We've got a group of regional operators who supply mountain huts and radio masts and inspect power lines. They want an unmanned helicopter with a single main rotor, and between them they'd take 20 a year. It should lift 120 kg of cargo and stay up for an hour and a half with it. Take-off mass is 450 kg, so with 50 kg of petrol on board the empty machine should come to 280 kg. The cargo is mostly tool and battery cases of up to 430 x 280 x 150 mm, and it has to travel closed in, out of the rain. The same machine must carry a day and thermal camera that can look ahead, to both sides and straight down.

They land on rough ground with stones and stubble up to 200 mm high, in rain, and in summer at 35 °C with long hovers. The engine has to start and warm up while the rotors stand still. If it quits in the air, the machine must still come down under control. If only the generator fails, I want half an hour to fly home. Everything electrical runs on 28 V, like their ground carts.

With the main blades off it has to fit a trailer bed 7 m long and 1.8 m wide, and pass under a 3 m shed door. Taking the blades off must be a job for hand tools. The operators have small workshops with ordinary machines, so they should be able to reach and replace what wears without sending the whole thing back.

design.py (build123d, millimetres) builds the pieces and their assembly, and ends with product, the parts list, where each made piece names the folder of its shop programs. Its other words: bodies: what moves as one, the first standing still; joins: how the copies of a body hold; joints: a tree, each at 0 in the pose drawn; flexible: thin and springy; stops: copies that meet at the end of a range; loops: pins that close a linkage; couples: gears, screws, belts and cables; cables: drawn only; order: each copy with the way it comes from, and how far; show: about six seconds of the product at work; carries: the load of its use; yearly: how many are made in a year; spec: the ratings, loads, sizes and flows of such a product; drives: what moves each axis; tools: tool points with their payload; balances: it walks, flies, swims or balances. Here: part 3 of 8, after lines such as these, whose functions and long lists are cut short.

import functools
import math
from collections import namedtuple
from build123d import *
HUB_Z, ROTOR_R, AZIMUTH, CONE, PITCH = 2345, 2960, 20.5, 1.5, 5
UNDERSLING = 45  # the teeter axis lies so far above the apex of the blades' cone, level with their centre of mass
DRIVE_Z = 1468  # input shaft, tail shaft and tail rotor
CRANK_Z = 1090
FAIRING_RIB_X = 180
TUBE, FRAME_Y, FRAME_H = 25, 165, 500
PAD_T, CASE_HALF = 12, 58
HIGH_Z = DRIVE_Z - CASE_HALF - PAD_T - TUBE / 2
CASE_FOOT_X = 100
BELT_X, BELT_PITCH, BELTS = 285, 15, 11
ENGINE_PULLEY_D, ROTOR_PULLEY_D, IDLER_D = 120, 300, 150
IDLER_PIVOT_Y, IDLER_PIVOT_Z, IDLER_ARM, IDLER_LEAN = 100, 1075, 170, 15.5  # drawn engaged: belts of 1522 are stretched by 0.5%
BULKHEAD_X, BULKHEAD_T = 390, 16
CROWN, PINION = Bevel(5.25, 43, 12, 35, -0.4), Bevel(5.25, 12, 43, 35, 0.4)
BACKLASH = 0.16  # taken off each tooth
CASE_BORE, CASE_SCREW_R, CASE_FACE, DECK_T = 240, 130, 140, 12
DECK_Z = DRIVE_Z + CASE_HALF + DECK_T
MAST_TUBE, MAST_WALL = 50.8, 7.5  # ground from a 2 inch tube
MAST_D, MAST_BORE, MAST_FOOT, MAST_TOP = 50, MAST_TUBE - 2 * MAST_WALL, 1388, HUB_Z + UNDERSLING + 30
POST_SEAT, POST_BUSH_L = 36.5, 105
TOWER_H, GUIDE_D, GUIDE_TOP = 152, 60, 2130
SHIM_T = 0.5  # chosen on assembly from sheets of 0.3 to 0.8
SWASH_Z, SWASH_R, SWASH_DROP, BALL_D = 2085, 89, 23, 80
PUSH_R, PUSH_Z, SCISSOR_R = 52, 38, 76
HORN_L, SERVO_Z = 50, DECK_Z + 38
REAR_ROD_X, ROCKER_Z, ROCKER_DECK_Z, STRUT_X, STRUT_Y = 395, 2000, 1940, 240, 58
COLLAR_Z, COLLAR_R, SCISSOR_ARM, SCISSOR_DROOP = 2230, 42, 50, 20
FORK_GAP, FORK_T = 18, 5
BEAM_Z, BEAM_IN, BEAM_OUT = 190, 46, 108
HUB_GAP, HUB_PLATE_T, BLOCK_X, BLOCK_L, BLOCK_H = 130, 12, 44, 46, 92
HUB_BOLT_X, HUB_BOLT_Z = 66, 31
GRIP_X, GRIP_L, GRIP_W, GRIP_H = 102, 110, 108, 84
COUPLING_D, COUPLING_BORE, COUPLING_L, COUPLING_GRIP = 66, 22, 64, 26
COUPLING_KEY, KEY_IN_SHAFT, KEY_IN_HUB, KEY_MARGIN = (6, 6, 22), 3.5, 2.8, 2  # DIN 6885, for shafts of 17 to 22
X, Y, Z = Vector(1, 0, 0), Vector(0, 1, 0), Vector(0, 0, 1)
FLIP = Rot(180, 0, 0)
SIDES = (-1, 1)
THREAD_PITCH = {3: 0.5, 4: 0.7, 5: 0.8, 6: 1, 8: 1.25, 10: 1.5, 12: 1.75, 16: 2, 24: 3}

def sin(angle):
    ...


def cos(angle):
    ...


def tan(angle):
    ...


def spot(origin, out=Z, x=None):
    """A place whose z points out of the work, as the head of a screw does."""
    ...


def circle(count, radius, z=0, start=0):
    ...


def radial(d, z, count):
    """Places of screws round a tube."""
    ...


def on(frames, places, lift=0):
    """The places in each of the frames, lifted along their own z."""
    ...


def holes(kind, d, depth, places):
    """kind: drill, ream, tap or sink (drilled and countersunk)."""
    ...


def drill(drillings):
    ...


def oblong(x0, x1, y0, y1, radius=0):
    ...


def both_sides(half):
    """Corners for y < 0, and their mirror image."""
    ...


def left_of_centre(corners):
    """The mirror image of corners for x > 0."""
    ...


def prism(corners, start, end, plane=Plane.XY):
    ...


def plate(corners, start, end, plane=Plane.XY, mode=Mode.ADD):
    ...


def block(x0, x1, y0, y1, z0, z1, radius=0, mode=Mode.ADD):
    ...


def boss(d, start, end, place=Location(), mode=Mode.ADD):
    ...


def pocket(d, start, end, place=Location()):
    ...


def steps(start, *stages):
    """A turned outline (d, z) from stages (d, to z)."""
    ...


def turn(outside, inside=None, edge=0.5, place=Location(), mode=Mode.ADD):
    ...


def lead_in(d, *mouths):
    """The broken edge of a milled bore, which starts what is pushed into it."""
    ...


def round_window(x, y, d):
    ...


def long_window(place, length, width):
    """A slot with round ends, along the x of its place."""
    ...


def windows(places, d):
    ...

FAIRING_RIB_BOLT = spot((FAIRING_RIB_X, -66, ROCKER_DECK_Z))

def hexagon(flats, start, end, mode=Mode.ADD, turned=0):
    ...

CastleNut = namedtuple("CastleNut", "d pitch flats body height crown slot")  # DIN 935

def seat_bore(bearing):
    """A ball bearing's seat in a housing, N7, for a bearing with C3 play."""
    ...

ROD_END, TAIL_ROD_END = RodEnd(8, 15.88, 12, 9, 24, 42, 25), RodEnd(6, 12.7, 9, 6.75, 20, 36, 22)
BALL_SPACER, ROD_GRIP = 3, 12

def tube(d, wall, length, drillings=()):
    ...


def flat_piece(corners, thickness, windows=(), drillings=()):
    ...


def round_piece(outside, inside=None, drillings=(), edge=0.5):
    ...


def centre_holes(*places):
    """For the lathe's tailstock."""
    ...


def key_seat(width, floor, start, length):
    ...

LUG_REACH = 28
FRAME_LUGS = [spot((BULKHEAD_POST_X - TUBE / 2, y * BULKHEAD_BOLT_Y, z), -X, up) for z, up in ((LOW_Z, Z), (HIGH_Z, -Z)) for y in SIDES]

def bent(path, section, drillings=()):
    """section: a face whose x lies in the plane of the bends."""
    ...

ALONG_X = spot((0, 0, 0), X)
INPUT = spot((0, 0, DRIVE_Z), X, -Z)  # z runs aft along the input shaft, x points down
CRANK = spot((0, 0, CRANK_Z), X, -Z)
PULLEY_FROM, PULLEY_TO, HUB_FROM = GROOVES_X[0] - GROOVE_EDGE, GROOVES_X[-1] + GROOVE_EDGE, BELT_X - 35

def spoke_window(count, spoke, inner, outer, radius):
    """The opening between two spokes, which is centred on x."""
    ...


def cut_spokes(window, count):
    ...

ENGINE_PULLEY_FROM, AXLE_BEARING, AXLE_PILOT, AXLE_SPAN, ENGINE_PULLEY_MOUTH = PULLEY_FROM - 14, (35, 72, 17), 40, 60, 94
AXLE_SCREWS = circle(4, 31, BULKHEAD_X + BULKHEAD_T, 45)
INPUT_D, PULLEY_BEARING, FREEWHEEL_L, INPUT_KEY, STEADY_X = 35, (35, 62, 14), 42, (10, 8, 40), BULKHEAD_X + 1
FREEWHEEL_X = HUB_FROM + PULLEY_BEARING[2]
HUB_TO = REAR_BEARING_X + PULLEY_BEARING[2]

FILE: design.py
# The idler bears on the slack strand. Swung out, it leaves the belts 25 mm slack, and the engine starts without load. The actuator pulls it in through a pack of disc springs
# until its force switch trips at 1900 N, and follows up whenever the switch opens; 37 mm of belt are left for tolerance, bedding-in and wear.
IDLER_PIVOT = spot((0, IDLER_PIVOT_Y, IDLER_PIVOT_Z), X, -Z) * Rot(Z=IDLER_LEAN)
IDLER = IDLER_PIVOT * Pos(X=-IDLER_ARM)
IDLER_BEARING, ARM_X, ARM_T, ARM_HUB, ARM_PIN_D = (20, 42, 12), PULLEY_TO + 2.5, 15, 45, 25
IDLER_FROM, IDLER_TO, IDLER_RIM_BORE = BELT_X - 25, BELT_X + 25, IDLER_D - 5
IDLER_OUTSIDE = steps(PULLEY_FROM, (IDLER_D, PULLEY_TO))
IDLER_BORE = steps(PULLEY_FROM, (IDLER_RIM_BORE, IDLER_FROM), (seat_bore(IDLER_BEARING), IDLER_FROM + IDLER_BEARING[2]), (37, IDLER_TO - IDLER_BEARING[2]), (seat_bore(IDLER_BEARING), IDLER_TO), (IDLER_RIM_BORE, PULLEY_TO))
IDLER_WINDOW = spoke_window(6, 5, 29, IDLER_RIM_BORE / 2 - 2, 9.5)
IDLER_SPACER = tuple(steps(IDLER_FROM + IDLER_BEARING[2], (d, IDLER_TO - IDLER_BEARING[2])) for d in (26, IDLER_BEARING[0] + 0.2))
IDLER_AXLE = ([*steps(IDLER_FROM + 0.5, (IDLER_BEARING[0] - 0.02, IDLER_TO), (26, IDLER_TO + 2)), (40, ARM_X - 4), (40, ARM_X)], steps(IDLER_FROM + 0.5, (12.2, ARM_X)))
CLUTCH_ARM, CLUTCH_LEAN = 75, -1.5  # from the arm's pivot to the actuator's pin
CLUTCH_LUG = Rot(Z=CLUTCH_LEAN - IDLER_LEAN) * Pos(X=-CLUTCH_ARM)
IDLER_ARM_OUTLINE = [(-IDLER_ARM - 22, -22, 21), (22, -22, 21), (22, 19, 21), (CLUTCH_LUG.position.X, CLUTCH_LUG.position.Y + 18, 60), (-IDLER_ARM - 22, 19, 21)]
ARM_RIB, ARM_RIB_H = both_sides([(-86, -10, 9), (20, -21, 18)]), 25  # keeps the idler square to the belts
# Each eye of the actuator hangs on a one-piece pin, piloted in its seat and drawn onto it by an M10 screw: that joint would open at 135 N m, and 1900 N put 46 N m on it.
CLUTCH_SEAT, CLUTCH_PIN_D, CLUTCH_PILOT, CLUTCH_PILOT_L, EYE_HALF = BULKHEAD_X + BULKHEAD_T, 30, 20, 6, 8.1
CLUTCH_BOSS, CLUTCH_HEAD_Z = CLUTCH_LUG * Pos(Z=CLUTCH_SEAT - ARM_X), BULKHEAD_X - ARM_X
IDLER_ARM_HOLES = (holes("ream", ARM_PIN_D, ARM_HUB + ARM_T + 1, [Pos(Z=-ARM_HUB) * FLIP]) + holes("tap", 12, ARM_T + 1, [Pos(X=-IDLER_ARM) * FLIP])
                   + holes("drill", 10.5, CLUTCH_SEAT - ARM_X + 1, [CLUTCH_BOSS]))
ARM_PIN_X, ARM_WASHER = ARM_X - ARM_HUB - 0.2, (13, 37, 3)
ARM_PIN = (steps(ARM_PIN_X, (ARM_PIN_D - 0.08, ARM_X + ARM_T + 0.1), (44, BULKHEAD_X)), steps(ARM_PIN_X, (12.2, BULKHEAD_X)))
CLUTCH_OFFSET, CLUTCH_L = 24, 210
CLUTCH_X = CLUTCH_SEAT + CLUTCH_OFFSET
CLUTCH_TIP = spot((IDLER_PIVOT * CLUTCH_LUG * Pos(Z=CLUTCH_X)).position, X, Y)
CLUTCH_FOOT = CLUTCH_TIP * Pos(X=-CLUTCH_L)


def make_idler_spacer():
    return round_piece(*IDLER_SPACER)


def make_arm_pin():
    return round_piece(*ARM_PIN)


CLUTCH_THREAD = (8, THREAD_PITCH[8], EYE_HALF + 2, EYE_HALF + 13)
CLUTCH_PIN = steps(0.5 - CLUTCH_OFFSET - CLUTCH_PILOT_L, (CLUTCH_PILOT - 0.03, -CLUTCH_OFFSET), (CLUTCH_PIN_D, -EYE_HALF - 3), (18, -EYE_HALF), (11.92, EYE_HALF), (8, CLUTCH_THREAD[3]))
CLUTCH_PIN_HOLES = holes("tap", 10, 16, [Pos(Z=CLUTCH_PIN[0][1]) * FLIP])


def make_idler():
    with BuildPart() as part:
        turn(IDLER_OUTSIDE, IDLER_BORE)
        cut_spokes(IDLER_WINDOW, 6)
    return part.part


def make_idler_axle():
    return round_piece(*IDLER_AXLE)


def make_idler_arm():
    with BuildPart() as part:
        plate(IDLER_ARM_OUTLINE, 0, ARM_T)
        plate(ARM_RIB, -ARM_RIB_H, 0)
        boss(36, -ARM_HUB, 0)
        boss(CLUTCH_PIN_D, ARM_T - CLUTCH_BOSS.position.Z, 0, CLUTCH_BOSS)
        pocket(CLUTCH_PILOT, -CLUTCH_PILOT_L, 0, CLUTCH_BOSS)
        pocket(17, 0, CLUTCH_HEAD_Z, CLUTCH_LUG)
        lead_in(CLUTCH_PILOT, CLUTCH_BOSS)
        drill(IDLER_ARM_HOLES)
    return part.part


def make_clutch_case():
    with BuildPart() as part:
        plate(oblong(-11, 24, -11, 11, 10), -8, 8)
        plate(oblong(-20, 58, -19, 19, 18), 16, 52, Plane.YZ)
        boss(32, 52, 172, ALONG_X)
        boss(36, 52, 130, spot((0, 39, 0), X))  # motor
        pocket(20.1, 70, 173, ALONG_X)
        pocket(12, -9, 9)
    return part.part


def make_clutch_rod():
    with BuildPart() as part:
        boss(20, -124, -14, ALONG_X)
        plate(oblong(-20, 11, -10, 10, 9), -8, 8)
        pocket(12, -11, 11)
    return part.part


def make_clutch_pin():
    return round_piece(CLUTCH_PIN, None, CLUTCH_PIN_HOLES)


SHELF_T = 10
BULKHEAD_TOP = DECK_Z - SHELF_T
BULKHEAD_PLACE = spot((BULKHEAD_X, 0, 0), X, Y)  # its x is the aircraft's y, its y the aircraft's z
BULKHEAD_LEG = [(108, 1040, 20), (108, 950, 20), (94, 930, 14), (94, 898, 12), (132, 898, 12)]
BULKHEAD_ARCH = [(96, 1422, 24), (60, 1478, 10), (46, 1416, 14)]
BULKHEAD = [*left_of_centre(BULKHEAD_LEG), *BULKHEAD_LEG, (132, 1112, 20), (70, 1124, 14), (70, 1180, 14), (132, 1270, 30), (132, HIGH_Z + 25, 20), (56, BULKHEAD_TOP, 8), (-56, BULKHEAD_TOP, 8), (-132, HIGH_Z + 25, 20)]
BULKHEAD_WINDOWS = [[(-96, 1166, 24), (26, 1166, 20), (26, 1195, 20), (96, 1291, 20), *BULKHEAD_ARCH, *left_of_centre(BULKHEAD_ARCH)], oblong(-96, -52, 1062, 1132, 20)]
BULKHEAD_BOLTS = on(FRAME_LUGS, [Pos(X=LUG_REACH) * FLIP])
SHELF_SCREWS = [Pos(BULKHEAD_X + BULKHEAD_T / 2, y, DECK_Z) for y in (-44, -24)]
HOUSING_D, HOUSING_FACE = PULLEY_BEARING[1] + 10, BULKHEAD_X + BULKHEAD_T + 8
HOUSING = (steps(BULKHEAD_X - 2, (HOUSING_D - 1, BULKHEAD_X + BULKHEAD_T), (HOUSING_D + 30, HOUSING_FACE)), steps(BULKHEAD_X - 2, (PULLEY_BEARING[1] + 0.03, HOUSING_FACE - 5), (PULLEY_BEARING[1] - 6, HOUSING_FACE)))
HOUSING_SCREWS = circle(4, HOUSING_D / 2 + 8, HOUSING_FACE, 45)
HOUSING_HOLES = holes("drill", 7, 9, HOUSING_SCREWS)


def make_steady_housing():
    return round_piece(*HOUSING, HOUSING_HOLES)


FOOT_SEAT = Pos(CLUTCH_FOOT.position.Y, CLUTCH_FOOT.position.Z, BULKHEAD_T)
BULKHEAD_HOLES = (holes("tap", 10, BULKHEAD_T + 1, on(BULKHEAD_PLACE.inverse(), BULKHEAD_BOLTS, -PAD_T)) + holes("tap", 12, BULKHEAD_T + 1, [Pos(IDLER_PIVOT_Y, IDLER_PIVOT_Z, 0) * FLIP])
                  + holes("drill", 10.5, BULKHEAD_T + 1, [FOOT_SEAT]) + holes("tap", 8, 18, on(BULKHEAD_PLACE.inverse(), SHELF_SCREWS, -SHELF_T))
                  + holes("tap", 6, BULKHEAD_T + 1, on(BULKHEAD_PLACE.inverse() * INPUT, HOUSING_SCREWS, -8)) + holes("drill", 8.5, BULKHEAD_T + 1, on(BULKHEAD_PLACE.inverse() * CRANK, AXLE_SCREWS)))


def make_bulkhead():
    with BuildPart() as part:
        add(flat_piece(BULKHEAD, BULKHEAD_T, BULKHEAD_WINDOWS, BULKHEAD_HOLES))
        for d, z in ((HOUSING_D, DRIVE_Z), (AXLE_PILOT, CRANK_Z)):
            pocket(d, -1, BULKHEAD_T + 1, Pos(0, z))
        pocket(CLUTCH_PILOT, -CLUTCH_PILOT_L, 0, FOOT_SEAT)
    return part.part


# ======== Bevel gears. The apex is the origin and the gear lies below it.

def cone_angle(gear):
    return math.degrees(math.atan2(gear.teeth, gear.mate))


def cone_length(gear):
    return gear.module * math.hypot(gear.teeth, gear.mate) / 2


def cone_point(gear, height, scale=1):
    """(d, z) of a point that stands so high over the pitch cone, at the heel or scaled toward the toe."""
    a, length = cone_angle(gear), cone_length(gear)
    return 2 * scale * (length * sin(a) + height * cos(a)), scale * (height * sin(a) - length * cos(a))


def toe(gear):
    return 1 - gear.face / cone_length(gear)


def gap_frame(gear):
    """At the heel: z runs out along the pitch cone, x up the tooth."""
    a = cone_angle(gear)
    return Plane(Vector(sin(a), 0, -cos(a)) * cone_length(gear), x_dir=(cos(a), 0, sin(a)), z_dir=(sin(a), 0, -cos(a)))


def gap_flank(gear):
    """(height, half width) of the involute gap at the heel, from the foot of the working depth to above the tip, and the depth of its round root."""
    m = gear.module
    pitch = m * gear.teeth / 2 / cos(cone_angle(gear))
    base, involute = pitch * cos(20), lambda a: math.tan(a) - a
    half = (m * (math.pi / 2 - 2 * gear.shift * tan(20)) + BACKLASH) / 2 / pitch
    low, high = pitch - m * (1 - gear.shift), pitch + m * (1.25 + gear.shift)
    points = []
    for radius in (low + (high - low) * k / 8 for k in range(9)):
        angle = half + involute(math.acos(min(base / radius, 1))) - involute(math.radians(20))
        points.append((radius * math.cos(angle) - pitch, radius * math.sin(angle)))
    lean = math.atan2(points[1][1] - points[0][1], points[1][0] - points[0][0])
    return points, points[0][0] - points[0][1] * (1 - math.sin(lean)) / math.cos(lean)


def cone_rim(gear):
    """Back cone, tip cone and front cone of the blank."""
    tip, root = gear.module * (1 + gear.shift), gap_flank(gear)[1] - 1
    return [cone_point(gear, root), cone_point(gear, tip), cone_point(gear, tip, toe(gear)), cone_point(gear, root, toe(gear))]


def cut_teeth(gear):
    flank, root = gap_flank(gear)
    sides = [[Vector(h, side * w) for h, w in flank] for side in SIDES]
    gap = Wire([Edge.make_spline(sides[0]), Edge.make_three_point_arc(sides[0][-1], (flank[-1][0] + 1, 0), sides[1][-1]), Edge.make_spline(sides[1]), Edge.make_three_point_arc(sides[0][0], (root, 0), sides[1][0])])
    ends = [gap_frame(gear).location * Pos(Z=(factor - 1) * cone_length(gear)) * scale(gap, factor, about=(0, 0, 0)) for factor in (toe(gear) - 0.05, 1.05)]
    cutter = Solid.make_loft([end.wire() for end in ends], ruled=True)
    add([cutter.moved(Rot(Z=360 * k / gear.teeth)) for k in range(gear.teeth)], mode=Mode.SUBTRACT)


# ======== Main gearbox
# It is filled with synthetic oil to the pinion's axis. The upper mast bearing has a grease chamber of its own, between two seals, with a nipple. Deck, tower and cartridge lie on flange sealant.
# Its loss of 0.6 kW in hover goes through 0.42 m2 into the air that the fans draw down the mast fairing: 45 K over that air. The drain plug reports oil temperature and chips.
# The taper bearings' seats in aluminium are 0.08 tight, so that the cups hold at 100 C; their play is set afterwards.
# The cross holes of crown hub, collar and trunnion are reamed through with the mast, on a jig that sets their height and angle.

CASE = Pos(Z=DRIVE_Z)
MAST = Rot(Z=AZIMUTH)
CROWN_BACK, CROWN_WEB, CROWN_BORE, CROWN_FLANGE_T = -51, -37, 70, 10
CROWN_SCREWS = circle(8, 56, CROWN_WEB + CROWN_FLANGE_T)
CROWN_OUTSIDE = [(cone_rim(CROWN)[0][0], CROWN_BACK), *cone_rim(CROWN)[:2], cone_rim(CROWN)[2]]
CROWN_INSIDE = [(CROWN_BORE, CROWN_BACK), (CROWN_BORE, CROWN_WEB), (150, CROWN_WEB), (150, cone_rim(CROWN)[3][1]), cone_rim(CROWN)[3]]
CROWN_OIL_HOLES = circle(8, 53, CROWN_WEB, 22.5)  # these lighten wheel and hub, and drain the wheel's dish
CROWN_HOLES = holes("tap", 10, CROWN_WEB - CROWN_BACK + 1, on(Location(), CROWN_SCREWS, -CROWN_FLANGE_T)) + holes("drill", 16, CROWN_WEB - CROWN_BACK + 1, CROWN_OIL_HOLES)


def make_crown_wheel():
    with BuildPart() as part:
        turn(CROWN_OUTSIDE, [*CROWN_INSIDE, CROWN_OUTSIDE[-1]])
        cut_teeth(CROWN)
        drill(CROWN_HOLES)
    return part.part


MAST_BEARING = (50, 90, 21.75, 20, 17)
HUB_LOW, HUB_HIGH, CROWN_PIN_Z = -56, 44, (2, 26)
CROWN_HUB_OUTSIDE = steps(HUB_LOW, (CROWN_BORE - 0.04, CROWN_WEB), (132, CROWN_WEB + CROWN_FLANGE_T), (72, HUB_HIGH))
CROWN_HUB_BORE = steps(HUB_LOW, (MAST_D + 0.09, HUB_HIGH))
CROWN_PINS = [spot((36 * cos(a), 36 * sin(a), z), (cos(a), sin(a), 0)) for a, z in zip((0, 90), CROWN_PIN_Z)]
CROWN_HUB_HOLES = holes("drill", 10.5, CROWN_FLANGE_T + 1, CROWN_SCREWS) + holes("drill", 16, CROWN_FLANGE_T + 1, on(Location(), CROWN_OIL_HOLES, CROWN_FLANGE_T)) + holes("ream", 12, 73, CROWN_PINS)


def make_crown_hub():
    return round_piece(CROWN_HUB_OUTSIDE, CROWN_HUB_BORE, CROWN_HUB_HOLES)


TRUNNION_PIN_Z = (-10, 10)
TRUNNION_PINS = [spot((34, 0, z), X) for z in TRUNNION_PIN_Z]
COLLAR_PIN = spot((0, 33, 0), Y)
TOWER_TOP = DECK_Z + TOWER_H
UPPER_BEARING_Z = TOWER_TOP - 6  # the back of its cup
MAST_SEAT, MAST_SLIP, MAST_LEAD, MAST_PLUG_L = MAST_D + 0.04, MAST_D - 0.05, MAST_D - 0.18, 10  # the upper cone slides down to its seat
MAST_OUTSIDE = [(MAST_LEAD, MAST_FOOT), *steps(MAST_FOOT + 2, (MAST_SEAT, UPPER_BEARING_Z), (MAST_D, UPPER_BEARING_Z + 17), (MAST_SLIP, MAST_TOP - 2)), (MAST_LEAD, MAST_TOP)]
MAST_INSIDE = steps(MAST_FOOT, (MAST_BORE, MAST_TOP - POST_BUSH_L - 1), (POST_SEAT, MAST_TOP))
# The bore is closed at both ends. What rain gets in past the beam's post stops on the upper plug, and is flung out through a drain.
MAST_DRAIN_D, MAST_DRAIN_Z = 4, COLLAR_Z - 22
MAST_PLUGS_Z = (MAST_FOOT, MAST_DRAIN_Z - MAST_DRAIN_D / 2 - MAST_PLUG_L)
MAST_HOLES = (holes("ream", 12, MAST_D + 1, on(CASE, CROWN_PINS, -11)) + holes("ream", 10, MAST_D + 1, on(Pos(Z=HUB_Z + UNDERSLING), TRUNNION_PINS, -9))
              + holes("ream", 8, MAST_D + 1, on(Pos(Z=COLLAR_Z), [COLLAR_PIN], -8)) + holes("drill", MAST_DRAIN_D, MAST_WALL + 1, [spot((-MAST_D / 2, 0, MAST_DRAIN_Z), -X)]))


def make_mast():
    with BuildPart() as part:
        turn(MAST_OUTSIDE, MAST_INSIDE, edge=0)
        drill(MAST_HOLES)
    return part.part


MAST_PLUG = steps(0, (MAST_BORE - 0.25, MAST_PLUG_L))
MAST_SPACER_TOP = UPPER_BEARING_Z - MAST_BEARING[2] - DRIVE_Z
TOWER_SEAL = (60, 85, 8)
MAST_SPACER = (steps(-8, (77, HUB_HIGH + 5), (TOWER_SEAL[0], MAST_SPACER_TOP)), steps(-8, (72.3, HUB_HIGH), (MAST_D + 0.3, MAST_SPACER_TOP)))  # its skirt keeps the crown's pins in


def make_mast_plug():
    return round_piece(MAST_PLUG)


def make_mast_spacer():
    return round_piece(*MAST_SPACER)


PINION_BACK, PINION_BEARING, PINION_SPAN = 120, (35, 72, 18.25, 17, 15), 100
PINION_SEAT = INPUT_D + 0.04  # under the head bearing; the other cone slides, and the shaft nut clamps it on the spacer
NUT_X, PINION_END = STEADY_X + PULLEY_BEARING[2], 460
PINION_RIM = cone_rim(PINION)
PINION_OUTSIDE = [*steps(-PINION_END, (COUPLING_BORE, -NUT_X - 18), (30, -NUT_X - 4), (27, -NUT_X + 1), (INPUT_D, -PINION_BACK - PINION_BEARING[3]), (PINION_SEAT, -PINION_BACK)), (PINION_RIM[0][0], -PINION_BACK), *PINION_RIM[:3]]
PINION_INSIDE = [(0, -PINION_END), (0, PINION_RIM[3][1]), PINION_RIM[3], PINION_RIM[2]]
PINION_KEY_FLOOR, PINION_KEY_Z = INPUT_D / 2 - 5, -FREEWHEEL_X - FREEWHEEL_L + 1
# The key's seat runs on aft: the key is laid in behind the freewheel and slid into it, and the support washer shuts it in
KEY_SLIDE = INPUT_KEY[2] + 2
PINION_KEY_SEAT, PINION_KEY_SEAT_L = (PINION_KEY_FLOOR, PINION_KEY_Z - KEY_SLIDE), INPUT_KEY[2] + KEY_SLIDE
PINION_END_SEAT = (COUPLING_BORE / 2 - KEY_IN_SHAFT, KEY_MARGIN - PINION_END)
# A tooth points down into the crown wheel when the blades lie fore and aft
PINION_PLACE = INPUT * Rot(Z=AZIMUTH * CROWN.teeth / PINION.teeth + 180 / PINION.teeth) * FLIP
SHAFT_PLACE = PINION_PLACE * FLIP


def make_pinion_shaft():
    with BuildPart() as part:
        turn(PINION_OUTSIDE, PINION_INSIDE)
        cut_teeth(PINION)
        centre_holes(Pos(Z=-PINION_END) * FLIP)
        key_seat(INPUT_KEY[0], *PINION_KEY_SEAT, PINION_KEY_SEAT_L)
        key_seat(COUPLING_KEY[0], *PINION_END_SEAT, COUPLING_KEY[2])
    return part.part


SEAL_TRACK_D, SEAL_TRACK_FROM, SEAL_TRACK_L = 50, PINION_BACK + PINION_SPAN, 24  # the lip's track is induction-hardened and plunge-ground
SEAL_SLEEVE = (steps(SEAL_TRACK_FROM, (SEAL_TRACK_D, SEAL_TRACK_FROM + SEAL_TRACK_L), (44, HUB_FROM)), steps(SEAL_TRACK_FROM, (INPUT_D + 0.05, HUB_FROM)))
STEADY_SLEEVE = (steps(HUB_TO, (43, HUB_TO + 4), (39, STEADY_X - 4), (43, STEADY_X)), steps(HUB_TO, (INPUT_D + 0.1, STEADY_X)))
CONE_SPACER = tuple(steps(PINION_BACK + PINION_BEARING[3], (d, PINION_BACK + PINION_SPAN - PINION_BEARING[3])) for d in (43, INPUT_D + 0.1))  # faced to the length that gives the preload
CARTRIDGE_D, CARTRIDGE_END = 86, PINION_BACK + PINION_SPAN + 16
CARTRIDGE_OUTSIDE = steps(PINION_BACK + 2, (CARTRIDGE_D - 0.14, CASE_FACE + SHIM_T), (114, CASE_FACE + 10), (82, CARTRIDGE_END))
CARTRIDGE_BORE = steps(PINION_BACK + 2, (71.92, PINION_BACK + PINION_BEARING[2]), (63, PINION_BACK + PINION_SPAN - PINION_BEARING[2]), (71.92, CARTRIDGE_END))
CARTRIDGE_SCREWS = circle(4, 49.5, CASE_FACE + 10, 45)
CARTRIDGE_HOLES = holes("drill", 8.5, 11, CARTRIDGE_SCREWS)
MESH_SHIM, MESH_SHIM_WINDOWS = round_window(0, 0, 114), [round_window(0, 0, CARTRIDGE_D + 0.4), *windows(CARTRIDGE_SCREWS, 8.5)]


def make_pinion_cartridge():
    return round_piece(CARTRIDGE_OUTSIDE, CARTRIDGE_BORE, CARTRIDGE_HOLES)


def make_shaft_nut():
    with BuildPart() as part:
        turn([(38, 0), (45, 2), (45, 14)], steps(0, (30, 14)), edge=0)
        for angle in range(0, 360, 90):
            add(prism(oblong(20.5, 25, -2.5, 2.5), 0, 14).moved(Rot(Z=angle)), mode=Mode.SUBTRACT)
    return part.part


def make_steady_sleeve():
    return round_piece(*STEADY_SLEEVE)


def make_cone_spacer():
    return round_piece(*CONE_SPACER)


def make_mesh_shim():
    return flat_piece(MESH_SHIM, SHIM_T, MESH_SHIM_WINDOWS)


def make_seal_sleeve():
    return round_piece(*SEAL_SLEEVE)


LID_SCREWS = circle(8, CASE_SCREW_R, 0, 22.5)
EAR_T = 14
CASE_FEET = [Pos(x * CASE_FOOT_X, y * FRAME_Y, EAR_T - CASE_HALF) for x in SIDES for y in SIDES]
LID_DOWELS = [Rot(Z=a) * Pos(CASE_SCREW_R, 0, 0) for a in (90, 270)]
PICKUP, PICKUP_NOSE = spot((-CASE_BORE / 2 - 16, 0, -32), -X), 21.4  # its face stands 0.9 off the crown wheel's teeth
CASE_HOLES = (holes("tap", 6, 16, on(Pos(Z=CASE_HALF), LID_SCREWS) + on(FLIP * Pos(Z=CASE_HALF), LID_SCREWS)) + holes("ream", 6, 12, on(Pos(Z=CASE_HALF), LID_DOWELS))
              + holes("drill", 10.5, EAR_T + 1, CASE_FEET) + holes("tap", 8, 17, on(CASE.inverse() * INPUT, CARTRIDGE_SCREWS, -10)) + holes("tap", 12, 17, [PICKUP]))


def make_gear_case():
    with BuildPart() as part:
        boss(CASE_BORE + 12, -CASE_HALF, CASE_HALF)
        for place in LID_SCREWS + LID_DOWELS:
            boss(18, -CASE_HALF, CASE_HALF, place)
        block(90, CASE_FACE, -60, 60, -CASE_HALF, CASE_HALF, 4)
        block(PICKUP.position.X, -110, -14, 14, -CASE_HALF, CASE_HALF, 4)
        corners = [e for e in part.edges().filter_by(Axis.Z) if abs(Vector(e.center().X, e.center().Y).length - CASE_BORE / 2 - 6) < 0.01 and abs(e.center().Y) > 1]
        fillet(corners, 9.5)
        plate(both_sides([(-CASE_FOOT_X - 18, -FRAME_Y - 16, 16), (-76, -FRAME_Y - 16, 16), (-44, -146, 24), (44, -146, 24), (76, -FRAME_Y - 16, 16), (CASE_FOOT_X + 18, -FRAME_Y - 16, 16)]), -CASE_HALF, EAR_T - CASE_HALF)
        pocket(CASE_BORE, -CASE_HALF, CASE_HALF)
        pocket(CARTRIDGE_D, 100, CASE_FACE, ALONG_X)
        lead_in(CARTRIDGE_D, ALONG_X * Pos(Z=CASE_FACE))
        drill(CASE_HOLES)
    return part.part


SUMP_T, SUMP_SEAT = 8, HUB_LOW - MAST_BEARING[2]
SUMP_OUTSIDE = [*steps(-92, (104, -CASE_HALF - SUMP_T), (2 * CASE_SCREW_R + 16, -CASE_HALF), (CASE_BORE - 0.16, -CASE_HALF + 1.5), (CASE_BORE - 3, -CASE_HALF + 4.15), (CASE_BORE - 0.16, -CASE_HALF + 6))]
SUMP_INSIDE = steps(-92, (0, -85), (80, SUMP_SEAT), (MAST_BEARING[1] - 0.08, -CASE_HALF - 1), (CASE_BORE - 10, -CASE_HALF + 6))
SUMP_SCREWS = on(FLIP * Pos(Z=CASE_HALF + SUMP_T), LID_SCREWS)
DRAIN, DRAIN_PLUG_H = Pos(80, 0, -CASE_HALF - SUMP_T) * FLIP, 22
SUMP_HOLES = holes("drill", 6.6, SUMP_T + 1, SUMP_SCREWS) + holes("tap", 12, SUMP_T, [DRAIN])


def make_sump():
    return round_piece(SUMP_OUTSIDE, SUMP_INSIDE, SUMP_HOLES)


def screw_plug(d, length, height):
    with BuildPart() as part:
        boss(d, -length, 0)
        hexagon(17, 0, height)
    return part.part


def make_filler_plug():
    with BuildPart() as part:
        add(screw_plug(12, 11, 7))
        turn(steps(7, (8, 12), (16, 20)), edge=1)  # breather
        boss(4, -DECK_T - CASE_HALF - 8, -11)  # dipstick
    return part.part


def make_drain_plug():
    with BuildPart() as part:
        add(screw_plug(12, 7, 7))
        boss(12, 7, DRAIN_PLUG_H)  # connector
    return part.part


def make_speed_pickup():
    with BuildPart() as part:
        boss(12, -PICKUP_NOSE, 26)
        hexagon(17, 0, 4)
    return part.part


# ---- Deck, tower and servos
SERVO_L, SERVO_W, SERVO_H, SERVO_EAR, HORN_T = 110, 80, 58, 7, 10
HORN_Z = ROD_END.width / 2 + BALL_SPACER  # from the rod end's ball to the horn
SERVO_FACE = HORN_Z + HORN_T + 8

SWASH_LUGS = [Rot(Z=a) * spot((SWASH_R, 0, -SWASH_DROP), Y * -side) for a, side in ((0, 1), (120, 1), (240, -1))]
SWASH = Pos(Z=SWASH_Z)
SWASH_BALLS = on(SWASH, SWASH_LUGS)
# A servo's frame: the origin is level with the ball on its horn, z runs toward its case and y is up
SERVOS = [spot((REAR_ROD_X + HORN_L, 0, SERVO_Z), Y, -X), spot((-SWASH_R / 2 - HORN_L, SWASH_R * sin(60), SERVO_Z), Y, -X), spot((-SWASH_R / 2 - HORN_L, -SWASH_R * sin(60), SERVO_Z), -Y, X)]
HORNS = [servo * Rot(Z=turned) for servo, turned in zip(SERVOS, (0, 180, 0))]
HORN_BALLS = [horn * Pos(HORN_L, 0, 0) * FLIP for horn in HORNS]
SERVO_SCREWS = [spot((x * (SERVO_L / 2 + 8), DECK_Z - SERVO_Z + SERVO_EAR, SERVO_FACE + z), Y) for x in SIDES for z in (14, SERVO_W - 14)]
HORN_SCREWS = [place * FLIP for place in circle(4, 12, HORN_Z, 45)]
SERVO_SOCKET = spot((-30, SERVO_H / 2, SERVO_FACE + 50), Y)


def make_servo_case():
    with BuildPart() as part:
        plate([(-SERVO_L / 2, DECK_Z - SERVO_Z), (SERVO_L / 2, DECK_Z - SERVO_Z), (SERVO_L / 2, SERVO_H / 2, 10), (-SERVO_L / 2, SERVO_H / 2, 10)], SERVO_FACE, SERVO_FACE + SERVO_W)
        block(-SERVO_L / 2 - 15, SERVO_L / 2 + 15, DECK_Z - SERVO_Z, DECK_Z - SERVO_Z + SERVO_EAR, SERVO_FACE, SERVO_FACE + SERVO_W)
        boss(18, 0, 14, SERVO_SOCKET)
        pocket(20.1, SERVO_FACE, SERVO_FACE + 40)
        pocket(30, SERVO_FACE + 20, SERVO_FACE + 30)
        drill(holes("drill", 6.6, SERVO_EAR, SERVO_SCREWS))
    return part.part


def make_servo_output():
    with BuildPart() as part:
        turn(steps(HORN_Z + HORN_T, (36, SERVO_FACE - 0.5), (20, SERVO_FACE + 20.1), (29, SERVO_FACE + 29.9), (20, SERVO_FACE + 38)))
        for place in HORN_SCREWS:
            pocket(5, -HORN_T - 8, 0, place)
    return part.part


SERVO_HORN = [(-18, -21, 17), (HORN_L + 10, -9, 8), (HORN_L + 10, 9, 8), (-18, 21, 17)]
SERVO_HORN_HOLES = holes("drill", 5.2, HORN_T + 1, on(Pos(Z=-HORN_Z), HORN_SCREWS)) + holes("tap", 8, HORN_T + 1, [Pos(HORN_L, 0, 0) * FLIP])


def make_servo_horn():
    return flat_piece(SERVO_HORN, HORN_T, drillings=SERVO_HORN_HOLES)


DECK_PLACE = Pos(Z=DECK_Z - DECK_T)
TOWER_SCREWS = circle(6, 69, DECK_Z + 10, 30)
# The struts stand ahead of the rotor pulley, and are cranked aft over it to carry the rocker
STRUT_D, STRUT_L, STRUT_END, STRUT_BEND, STRUT_LEAN = 16, ROCKER_DECK_Z - DECK_Z, 40, 80, 12
STRUT_SLOPE = (STRUT_L - 2 * STRUT_END - 2 * STRUT_BEND * sin(STRUT_LEAN)) / cos(STRUT_LEAN)
STRUT_CRANK = STRUT_SLOPE * sin(STRUT_LEAN) + 2 * STRUT_BEND * (1 - cos(STRUT_LEAN))
STRUTS, STRUT_HEAD = [Pos(STRUT_X - STRUT_CRANK, y * STRUT_Y, DECK_Z) for y in SIDES], Pos(STRUT_CRANK, 0, STRUT_L)
FILLER = Pos(92, -40, DECK_Z)
DECK = both_sides([(-144, -76, 14), (-172, -100, 14), (-172, -186, 10), (-18, -186, 10), (22, -140, 20), (66, -134, 40), (140, -76, 40), (190, -76, 12), (190, -40, 12), (144, -40, 16)])
DECK_WINDOWS = [oblong(-144, -46, *sorted((y * 136, y * 176)), 14) for y in SIDES]  # under the servos they open onto the case's screws
DECK_BORE = 96
# One dowel locates the deck in a reamed hole; the other aligns it in a slot that points at the first
DECK_SLOT_L, DECK_SLOT_W = 8, 6.03
DECK_SLOT = long_window(LID_DOWELS[1], DECK_SLOT_L, DECK_SLOT_W)
DECK_HOLES = (holes("sink", 6.6, DECK_T + 1, on(Pos(Z=DECK_T), LID_SCREWS)) + holes("ream", 6, DECK_T + 1, on(Pos(Z=DECK_T), LID_DOWELS[:1]))
              + holes("tap", 8, DECK_T + 1, on(DECK_PLACE.inverse(), TOWER_SCREWS, -10)) + holes("tap", 6, DECK_T + 1, on(DECK_PLACE.inverse(), on(SERVOS[1:], SERVO_SCREWS), -SERVO_EAR))
              + holes("drill", 8.5, DECK_T + 1, on(DECK_PLACE.inverse(), STRUTS)) + holes("tap", 12, DECK_T + 1, on(DECK_PLACE.inverse(), [FILLER])))


def make_deck():
    with BuildPart() as part:
        add(flat_piece(DECK, DECK_T, [*DECK_WINDOWS, DECK_SLOT], DECK_HOLES))
        pocket(DECK_BORE, -1, DECK_T + 1)
    return part.part


SHELF = [(BULKHEAD_X - 16, -56, 8), (BULKHEAD_X + 20, -56, 20), (520, 24, 12), (520, 110, 8), (BULKHEAD_X - 16, 110, 8)]
SHELF_PLACE = Pos(Z=BULKHEAD_TOP)
SHELF_WINDOWS = [oblong(REAR_ROD_X - 4, REAR_ROD_X + 26, -9, 23, 6)]  # the horn swings down into it
SHELF_HOLES = holes("drill", 8.5, SHELF_T + 1, on(SHELF_PLACE.inverse(), SHELF_SCREWS)) + holes("tap", 6, SHELF_T + 1, on(SHELF_PLACE.inverse() * SERVOS[0], SERVO_SCREWS, -SERVO_EAR))


def make_servo_shelf():
    return flat_piece(SHELF, SHELF_T, SHELF_WINDOWS, SHELF_HOLES)


CAP_SCREWS = circle(6, 56, TOWER_TOP + 8, 30)
TOWER_OUTSIDE = steps(DECK_Z - 6, (DECK_BORE - 0.12, DECK_Z), (152, DECK_Z + 10), (100, TOWER_TOP - 14), (124, TOWER_TOP))
TOWER_SEAL_Z, TOWER_NIPPLE = TOWER_TOP - 48, spot((50, 0, TOWER_TOP - 34), X)
TOWER_BORE = steps(DECK_Z - 6, (83, TOWER_SEAL_Z), (TOWER_SEAL[1] - 0.08, TOWER_SEAL_Z + TOWER_SEAL[2]), (MAST_BEARING[1] - 0.08, TOWER_TOP))
TOWER_HOLES = holes("drill", 8.5, 11, [place * Pos(Z=-10) * FLIP for place in TOWER_SCREWS]) + holes("tap", 6, 15, on(Location(), CAP_SCREWS, -8)) + holes("tap", 6, 6, [TOWER_NIPPLE])


def make_tower():
    return round_piece(TOWER_OUTSIDE, TOWER_BORE, TOWER_HOLES)


# A slinger on the mast roofs the guide tube's mouth. What blows in under it runs out through three drains, level with the back of the seal.
GUIDE_FOOT, CAP_SEAL_Z, CAP_DRAIN_D = TOWER_TOP + 18, UPPER_BEARING_Z + 7, 6
SLINGER_D, SLINGER_Z, SLINGER_H = GUIDE_D + 4, GUIDE_TOP + 9, 8
CAP_DRAINS = radial(78, CAP_SEAL_Z + 8 + CAP_DRAIN_D / 2, 3)
TOWER_CAP_OUTSIDE = steps(UPPER_BEARING_Z, (MAST_BEARING[1] - 0.22, TOWER_TOP + SHIM_T), (124, TOWER_TOP + 8), (78, GUIDE_FOOT + 40))
TOWER_CAP_BORE = steps(UPPER_BEARING_Z, (78, CAP_SEAL_Z - 1), (71.92, CAP_SEAL_Z + 8), (56, GUIDE_FOOT), (GUIDE_D - 0.09, GUIDE_FOOT + 40))
TOWER_CAP_HOLES = holes("drill", 6.6, 9, CAP_SCREWS) + holes("drill", CAP_DRAIN_D, 12, CAP_DRAINS)
CAP_SHIM, CAP_SHIM_WINDOWS = round_window(0, 0, 124), [round_window(0, 0, MAST_BEARING[1] + 0.4), *windows(CAP_SCREWS, 6.6)]  # sets the mast bearings' preload


def make_tower_cap():
    return round_piece(TOWER_CAP_OUTSIDE, TOWER_CAP_BORE, TOWER_CAP_HOLES)


def make_cap_shim():
    return flat_piece(CAP_SHIM, SHIM_T, CAP_SHIM_WINDOWS)


GUIDE_WALL, GUIDE_L = 2, GUIDE_TOP + 4 - GUIDE_FOOT  # 3 clear of the mast, which bends by 1.4 at its mouth under full cyclic
ROCKER_DECK_T = 12
STRUT_PATH = (Plane((0, 0, 0), x_dir=Z, z_dir=Y), [STRUT_END, (STRUT_LEAN, STRUT_BEND), STRUT_SLOPE, (-STRUT_LEAN, STRUT_BEND), STRUT_END])
STRUT_HOLES = holes("tap", 8, 16, [FLIP, STRUT_HEAD])
STRUT_HEAD_SCREWS = on(STRUTS, [STRUT_HEAD], ROCKER_DECK_T)
ROCKER_X = (SWASH_R + REAR_ROD_X) / 2
ROCKER_DECK = both_sides([(-42, -42, 40), (110, -42, 60), (160, -76, 20), (258, -76, 16)])
ROCKER_DECK_WINDOWS = [round_window(0, 0, GUIDE_D + 0.1), both_sides([(44, -26, 14), (114, -26, 40), (150, -50, 20), (200, -50, 20)])]
STAND_SCREWS = [Pos(ROCKER_X + x - 6, 0, 0) * FLIP for x in (-11, 11)]
ROCKER_DECK_HOLES = (holes("drill", 8.5, ROCKER_DECK_T + 1, on(Pos(Z=-ROCKER_DECK_Z), STRUT_HEAD_SCREWS)) + holes("drill", 6.6, ROCKER_DECK_T + 1, STAND_SCREWS)
                     + holes("drill", 5.2, ROCKER_DECK_T + 1, [Pos(FAIRING_RIB_X, y * FAIRING_RIB_BOLT.position.Y, ROCKER_DECK_T) for y in SIDES]))


def make_rocker_deck():
    return flat_piece(ROCKER_DECK, ROCKER_DECK_T, ROCKER_DECK_WINDOWS, ROCKER_DECK_HOLES)


def make_guide_tube():
    return tube(GUIDE_D, GUIDE_WALL, GUIDE_L)


def make_mast_slinger():
    return round_piece([(SLINGER_D, 0), (SLINGER_D, 2), (MAST_D + 5, SLINGER_H)], steps(0, (MAST_SLIP - 1.2, SLINGER_H)), edge=0)


def make_deck_strut():
    return bent(STRUT_PATH, Face(Wire.make_circle(STRUT_D / 2)), STRUT_HOLES)


# ---- Forked levers: two plates bolted on a bronze sleeve, and a tongue that turns on the sleeve
TONGUE, SLEEVE_D = FORK_GAP - 0.2, 12
FORK_SLEEVE = (steps(-FORK_GAP / 2, (SLEEVE_D - 0.05, FORK_GAP / 2)), steps(-FORK_GAP / 2, (8, FORK_GAP / 2)))
# A spacer is a hardened cone: its top matches the ball's flat, and its foot spreads the screw's preload to 130 MPa on the lug
BALL_SPACERS = {size: ([(foot, 0), (foot, 0.5), (top, BALL_SPACER)], steps(0, (size.d + 0.2, BALL_SPACER))) for size, foot, top in ((ROD_END, 15, 10.6), (TAIL_ROD_END, 12, 9))}
TONGUE_HOLE = holes("ream", SLEEVE_D, TONGUE + 1, [Pos(Z=TONGUE / 2)])
STAND_H = ROCKER_Z - ROCKER_DECK_Z - ROCKER_DECK_T
ROCKER = spot((ROCKER_X, 0, ROCKER_Z), -Y, X)
ROCKER_PINS = [ROCKER * Pos(x - ROCKER_X, 0, 0) for x in (SWASH_R, ROCKER_X, REAR_ROD_X)]
STAND_HOLES = TONGUE_HOLE + holes("tap", 6, 14, on(ROCKER.inverse() * Pos(Z=ROCKER_DECK_Z + ROCKER_DECK_T), STAND_SCREWS))


def make_rocker_stand():
    with BuildPart() as part:
        plate([(-28, -STAND_H), (16, -STAND_H), (12, 12, 11), (-12, 12, 11)], -TONGUE / 2, TONGUE / 2)
        drill(STAND_HOLES)
    return part.part


def make_fork_sleeve():
    return round_piece(*FORK_SLEEVE)


def make_ball_spacer():
    return round_piece(*BALL_SPACERS[ROD_END], edge=0)


def make_tail_ball_spacer():
    return round_piece(*BALL_SPACERS[TAIL_ROD_END], edge=0)


def lever_outline(start, end, waist):
    middle = [((start + end) / 2, -waist, 60)] * (waist > 9)
    half = [(start - 9, -9, 7.5), *middle, (end + 9, -9, 7.5)]
    return both_sides(half)


def lever_holes(stations):
    return holes("ream", 8, FORK_T + 1, [Pos(x, 0, FORK_T) for x in stations])


def fork(place):
    return [place * Pos(Z=z) for z in (FORK_GAP / 2, -FORK_GAP / 2 - FORK_T)]


ROCKER_PLATE, ROCKER_PLATE_HOLES = lever_outline(SWASH_R - ROCKER_X, REAR_ROD_X - ROCKER_X, 19), lever_holes((SWASH_R - ROCKER_X, 0, REAR_ROD_X - ROCKER_X))
SCISSOR_PLATE, SCISSOR_PLATE_HOLES = lever_outline(0, SCISSOR_ARM, 9), lever_holes((0, SCISSOR_ARM))
BEAM_PLATE, BEAM_PLATE_HOLES = lever_outline(-BEAM_OUT, BEAM_OUT, 15), lever_holes((-BEAM_OUT, -BEAM_IN, 0, BEAM_IN, BEAM_OUT))


def make_rocker_plate():
    return flat_piece(ROCKER_PLATE, FORK_T, drillings=ROCKER_PLATE_HOLES)


def make_scissor_plate():
    return flat_piece(SCISSOR_PLATE, FORK_T, drillings=SCISSOR_PLATE_HOLES)


def make_beam_plate():
    return flat_piece(BEAM_PLATE, FORK_T, drillings=BEAM_PLATE_HOLES)


def link_length(hinge, ball):
    return round((ball.position - hinge.position).length - ROD_END.reach + ROD_GRIP - 1, 1)


def link_holes(length):
    return TONGUE_HOLE + holes("tap", 8, ROD_GRIP + 2, [spot((length, 0, 0), X)])


def hinged_link(length):
    with BuildPart() as part:
        plate([(-10, -10, 9.5), (length, -8), (length, 8), (-10, 10, 9.5)], -TONGUE / 2, TONGUE / 2)
        drill(link_holes(length))
    return part.part


REAR_LINK_L = link_length(ROCKER_PINS[0], SWASH_BALLS[0])


def make_rear_link():
    return hinged_link(REAR_LINK_L)


# ======== Swashplate

SWASH_BEARING, SOCKET_H, STAR_TOP, STAR_LOW = (100, 125, 13), 11, -15, -31
BALL_HALF = 20
BALL_END = math.sqrt(BALL_D ** 2 - 4 * BALL_HALF ** 2)
SWASH_BALL = ([*steps(-BALL_HALF - 9, (GUIDE_D + 6, -BALL_HALF)), (BALL_END, -BALL_HALF), (BALL_D, 0, BALL_D / 2), (BALL_END, BALL_HALF, BALL_D / 2)], steps(-BALL_HALF - 9, (GUIDE_D + 0.1, BALL_HALF)))
SOCKET_D = BALL_D + 0.1
SOCKET_LIP = math.sqrt(SOCKET_D ** 2 - 4 * SOCKET_H ** 2)
SOCKET_SCREWS = circle(6, 45, SOCKET_H + 3, 30)
FIXED_RING_OUTSIDE = steps(STAR_LOW, (2 * SWASH_R + 30, STAR_TOP), (107, -SWASH_BEARING[2] / 2), (SWASH_BEARING[0], 0))
FIXED_RING_BORE = [(86, STAR_LOW), (86, -SOCKET_H - 3), (SOCKET_LIP, -SOCKET_H - 3), (SOCKET_LIP, -SOCKET_H), (SOCKET_D, 0, SOCKET_D / 2)]
LUG_T = 16
FIXED_RING_HOLES = holes("tap", 8, LUG_T + 1, on(Location(), SWASH_LUGS, -HORN_Z)) + holes("tap", 4, 9, on(Location(), SOCKET_SCREWS, -SOCKET_H - 3))


def make_fixed_ring():
    with BuildPart() as part:
        boss(110, STAR_LOW, STAR_TOP)
        for angle, side in ((0, 1), (120, 1), (240, -1)):
            arm = [(30, side * HORN_Z), (SWASH_R + 10, side * HORN_Z, 2), (SWASH_R + 10, side * (HORN_Z + LUG_T), 2), (30, side * (HORN_Z + LUG_T))]
            add(prism(arm, STAR_LOW, STAR_TOP).moved(Rot(Z=angle)))
        fillet([e for e in part.edges().filter_by(Axis.Z) if abs(Vector(e.center().X, e.center().Y).length - 55) < 0.01 and abs(e.center().Y) > 1], 5.5)
        turn(steps(STAR_TOP, *[(d, z) for d, z in FIXED_RING_OUTSIDE[3::2]]))
        turn([(FIXED_RING_BORE[0][0], STAR_LOW - 1), *FIXED_RING_BORE[1:], (SOCKET_D, 1)], edge=0, mode=Mode.SUBTRACT)
        drill(FIXED_RING_HOLES)
    return part.part


def make_swash_ball():
    return round_piece(*SWASH_BALL)


SOCKET_CAP = (steps(0, (SWASH_BEARING[0] - 0.04, SWASH_BEARING[2] / 2), (107, SOCKET_H + 3)), [(SOCKET_D, 0), (SOCKET_LIP, SOCKET_H, SOCKET_D / 2), (SOCKET_LIP, SOCKET_H + 3)])
SOCKET_CAP_HOLES = holes("drill", 4.3, SOCKET_H + 4, SOCKET_SCREWS)
TURNING_D, TURNING_ROOF, TURNING_TOP, LUG_TOP = 146, 19, 24, PUSH_Z + 9
TURNING_OUTSIDE = steps(-SWASH_BEARING[2] / 2, (TURNING_D, LUG_TOP))
TURNING_BORE = steps(-SWASH_BEARING[2] / 2, (SWASH_BEARING[1], SWASH_BEARING[2] / 2), (118, TURNING_ROOF), (78, LUG_TOP))
PUSH_LUGS = [Rot(Z=a) * spot((0, PUSH_R, PUSH_Z), -X) for a in (0, 180)]
SCISSOR_LUG = spot((SCISSOR_R - 16, 0, PUSH_Z), -Y)
RETAINER_T = 4
RETAINER_SCREWS = circle(4, 67.8, TURNING_TOP, 45)
TURNING_HOLES = holes("tap", 8, 13, on(Location(), [*PUSH_LUGS, SCISSOR_LUG], -HORN_Z)) + holes("drill", 4.3, 31, RETAINER_SCREWS)


def make_turning_ring():
    with BuildPart() as part:
        turn([TURNING_OUTSIDE[0], (TURNING_D, TURNING_TOP)], [*TURNING_BORE[:-1], (TURNING_BORE[-1][0], TURNING_TOP)], edge=0)
        for angle, radius, hand in ((0, SCISSOR_LUG.position.X, 1), (90, PUSH_R, -1), (270, PUSH_R, -1)):
            add(prism(oblong(radius - 8, radius + 8, *sorted((hand * HORN_Z, hand * (HORN_Z + 12))), 2), TURNING_TOP, LUG_TOP).moved(Rot(Z=angle)))
        drill(TURNING_HOLES)
    return part.part


def make_socket_cap():
    return round_piece(*SOCKET_CAP, SOCKET_CAP_HOLES)


RETAINER = round_window(0, 0, TURNING_D)
RETAINER_WINDOWS, RETAINER_HOLES = [round_window(0, 0, 118)], holes("tap", 4, RETAINER_T + 1, on(Location(), RETAINER_SCREWS, RETAINER_T - TURNING_TOP))


def make_retainer():
    return flat_piece(RETAINER, RETAINER_T, RETAINER_WINDOWS, RETAINER_HOLES)


TURNING = MAST * SWASH
SCISSOR_BALL = TURNING * SCISSOR_LUG
SCISSOR = MAST * spot((COLLAR_R, 0, COLLAR_Z), -Y, X) * Rot(Z=-SCISSOR_DROOP)
SCISSOR_KNEE = SCISSOR * Pos(X=SCISSOR_ARM)
SCISSOR_LINK_L = link_length(SCISSOR_KNEE, SCISSOR_BALL)
COLLAR_HOLES = holes("ream", SLEEVE_D, TONGUE + 1, [spot((COLLAR_R, -TONGUE / 2, 0), -Y)]) + holes("ream", 8, 67, [COLLAR_PIN])


def make_scissor_collar():
    with BuildPart() as part:
        boss(62, -10, 10)
        block(20, COLLAR_R + 9, -TONGUE / 2, TONGUE / 2, -10, 10)
        fillet([e for e in part.edges().filter_by(Axis.Z) if 25 < e.center().X < 30.5], 2.1)
        pocket(MAST_D, -10, 10)
        lead_in(MAST_D, FLIP * Pos(Z=10))
        drill(COLLAR_HOLES)
    return part.part


def make_scissor_link():
    return hinged_link(SCISSOR_LINK_L)


# ======== Rotor head. In its frame x runs along the span and y along the teeter axis.

ROTOR = Pos(Z=HUB_Z) * MAST
TRUNNION = ROTOR * Pos(Z=UNDERSLING)
ARMS = [ROTOR * Rot(Z=a) * Rot(Y=-CONE) for a in (0, 180)]
GRIPS = [arm * Rot(X=PITCH) for arm in ARMS]
ALONG_Y = spot((0, 0, 0), Y, X)
TRUNNION_D, TRUNNION_HALF, JOURNAL_D, JOURNAL_END, TRUNNION_FLAT = 68, HUB_GAP / 2 - 0.6, 25, HUB_GAP / 2 + HUB_PLATE_T + 2, 22
TRUNNION_OUTSIDE = steps(-JOURNAL_END, (JOURNAL_D - 0.08, -TRUNNION_HALF), (TRUNNION_D, TRUNNION_HALF), (JOURNAL_D - 0.08, JOURNAL_END))
TRUNNION_HOLES = holes("ream", 10, TRUNNION_D + 1, TRUNNION_PINS)


def make_trunnion():
    with BuildPart() as part:
        turn(TRUNNION_OUTSIDE, place=ALONG_Y)
        block(-50, 50, -100, 100, -TRUNNION_FLAT, TRUNNION_FLAT, mode=Mode.INTERSECT)
        pocket(MAST_D, -30, 30)
        lead_in(MAST_D, FLIP * Pos(Z=TRUNNION_FLAT))
        for y in SIDES:
            pocket(28, -30, 30, Pos(Y=y * 47.5))  # the push rods pass through
        drill(TRUNNION_HOLES)
    return part.part


# The blocks meet the bumper at 10 degrees of teeter
TEETER = 10
BUMPER_D = round(2 * (BLOCK_X * cos(TEETER - CONE) - BLOCK_H / 2 * sin(TEETER - CONE) - UNDERSLING * sin(TEETER)), 1)
BUMPER_FOOT = COLLAR_Z + 10 - HUB_Z  # it stands on the scissor's collar
BUMPER = tuple(steps(BUMPER_FOOT, (d, UNDERSLING - TRUNNION_FLAT - 0.3)) for d in (BUMPER_D, MAST_D + 0.2))
HUB_SIDES = [ROTOR * Rot(Z=a) * spot((0, -HUB_GAP / 2, 0), -Y, X) for a in (0, 180)]
HUB_BOLTS = [Pos(side * (HUB_BOLT_X * cos(CONE) - z * sin(CONE)), HUB_BOLT_X * sin(CONE) + z * cos(CONE), HUB_PLATE_T) for side in SIDES for z in (-HUB_BOLT_Z, HUB_BOLT_Z)]
BUSH_D, BUSH_FLANGE, TEETER_BUSH = 38, 4, (JOURNAL_D, 28, 16.5, 35)  # lined with PTFE, so that it runs dry
BUSH_SCREWS = [Pos(x * 26, 0, HUB_PLATE_T + BUSH_FLANGE) for x in SIDES]
HUB_PLATE = [(-90, -48, 14), (0, -58, 150), (90, -48, 14), (90, 52, 14), (0, UNDERSLING + 36, 60), (-90, 52, 14)]
TEETER_BORE = Pos(Y=UNDERSLING)
HUB_PLATE_HOLES = holes("ream", 12, HUB_PLATE_T + 1, HUB_BOLTS) + holes("tap", 6, HUB_PLATE_T + 1, on(Location(), BUSH_SCREWS, -BUSH_FLANGE))
TEETER_HOUSING = [(-38, -10, 8), (38, -10, 8), (22, UNDERSLING + 24, 21), (-22, UNDERSLING + 24, 21)]
TEETER_HOUSING_HOLES = holes("drill", 6.6, BUSH_FLANGE + 1, BUSH_SCREWS)


def make_hub_plate():
    with BuildPart() as part:
        plate(HUB_PLATE, 0, HUB_PLATE_T)
        pocket(BUSH_D, 0, HUB_PLATE_T, TEETER_BORE)
        lead_in(BUSH_D, TEETER_BORE * Pos(Z=HUB_PLATE_T))
        drill(HUB_PLATE_HOLES)
    return part.part


def make_bumper():
    return round_piece(*BUMPER)


def make_teeter_housing():
    with BuildPart() as part:
        plate(TEETER_HOUSING, HUB_PLATE_T, HUB_PLATE_T + BUSH_FLANGE)
        boss(BUSH_D - 0.02, 1, HUB_PLATE_T, TEETER_BORE)
        pocket(TEETER_BUSH[1], 1, HUB_PLATE_T + BUSH_FLANGE, TEETER_BORE)
        lead_in(TEETER_BUSH[1], TEETER_BORE * Pos(Z=1) * FLIP)
        drill(TEETER_HOUSING_HOLES)
    return part.part


# A blade pulls with 57 kN on the steep outer bearing; the two stand back to back against the bending. The castle nut is torqued on washer, cones and spacer, and pinned.
# A lip seal and a cap close the grip, which is filled with grease through a nipple
SPINDLE_D, SPINDLE_HEAD, GRIP_BEARING, THRUST_BEARING, THRUST_X = 30, (44, 10), (30, 62, 17.25, 16, 14), (30, 72, 20.75, 19, 14), GRIP_X + 50
GRIP_SEAL, GRIP_CAP_T, SEAL_X = (40, GRIP_BEARING[1], 7), 7, GRIP_X - 8
SPINDLE_NUT, SPINDLE_WASHER, WASHER_X = CastleNut(24, 2, 36, 19, 27, 34, 5.5), (25, 44, 4), THRUST_X + THRUST_BEARING[2]
SPINDLE_NUT_X, SPINDLE_SEAT, SPINDLE_SLIP = WASHER_X + SPINDLE_WASHER[2], SPINDLE_D + 0.04, SPINDLE_D - 0.02
SPINDLE_THREAD_X, SPINDLE_PIN_X, SPINDLE_END = 176, 198.5, 204
SPINDLE_OUTSIDE = steps(BLOCK_X, (SPINDLE_HEAD[0], BLOCK_X + SPINDLE_HEAD[1]), (SPINDLE_SEAT, GRIP_X + GRIP_BEARING[3]), (SPINDLE_SLIP, SPINDLE_THREAD_X - 4), (21, SPINDLE_THREAD_X), (SPINDLE_NUT.d, SPINDLE_END))
GRIP_NIPPLE = spot((SPINDLE_PIN_X, -GRIP_W / 2, 0), -Y)  # the nut's pin goes in through its hole
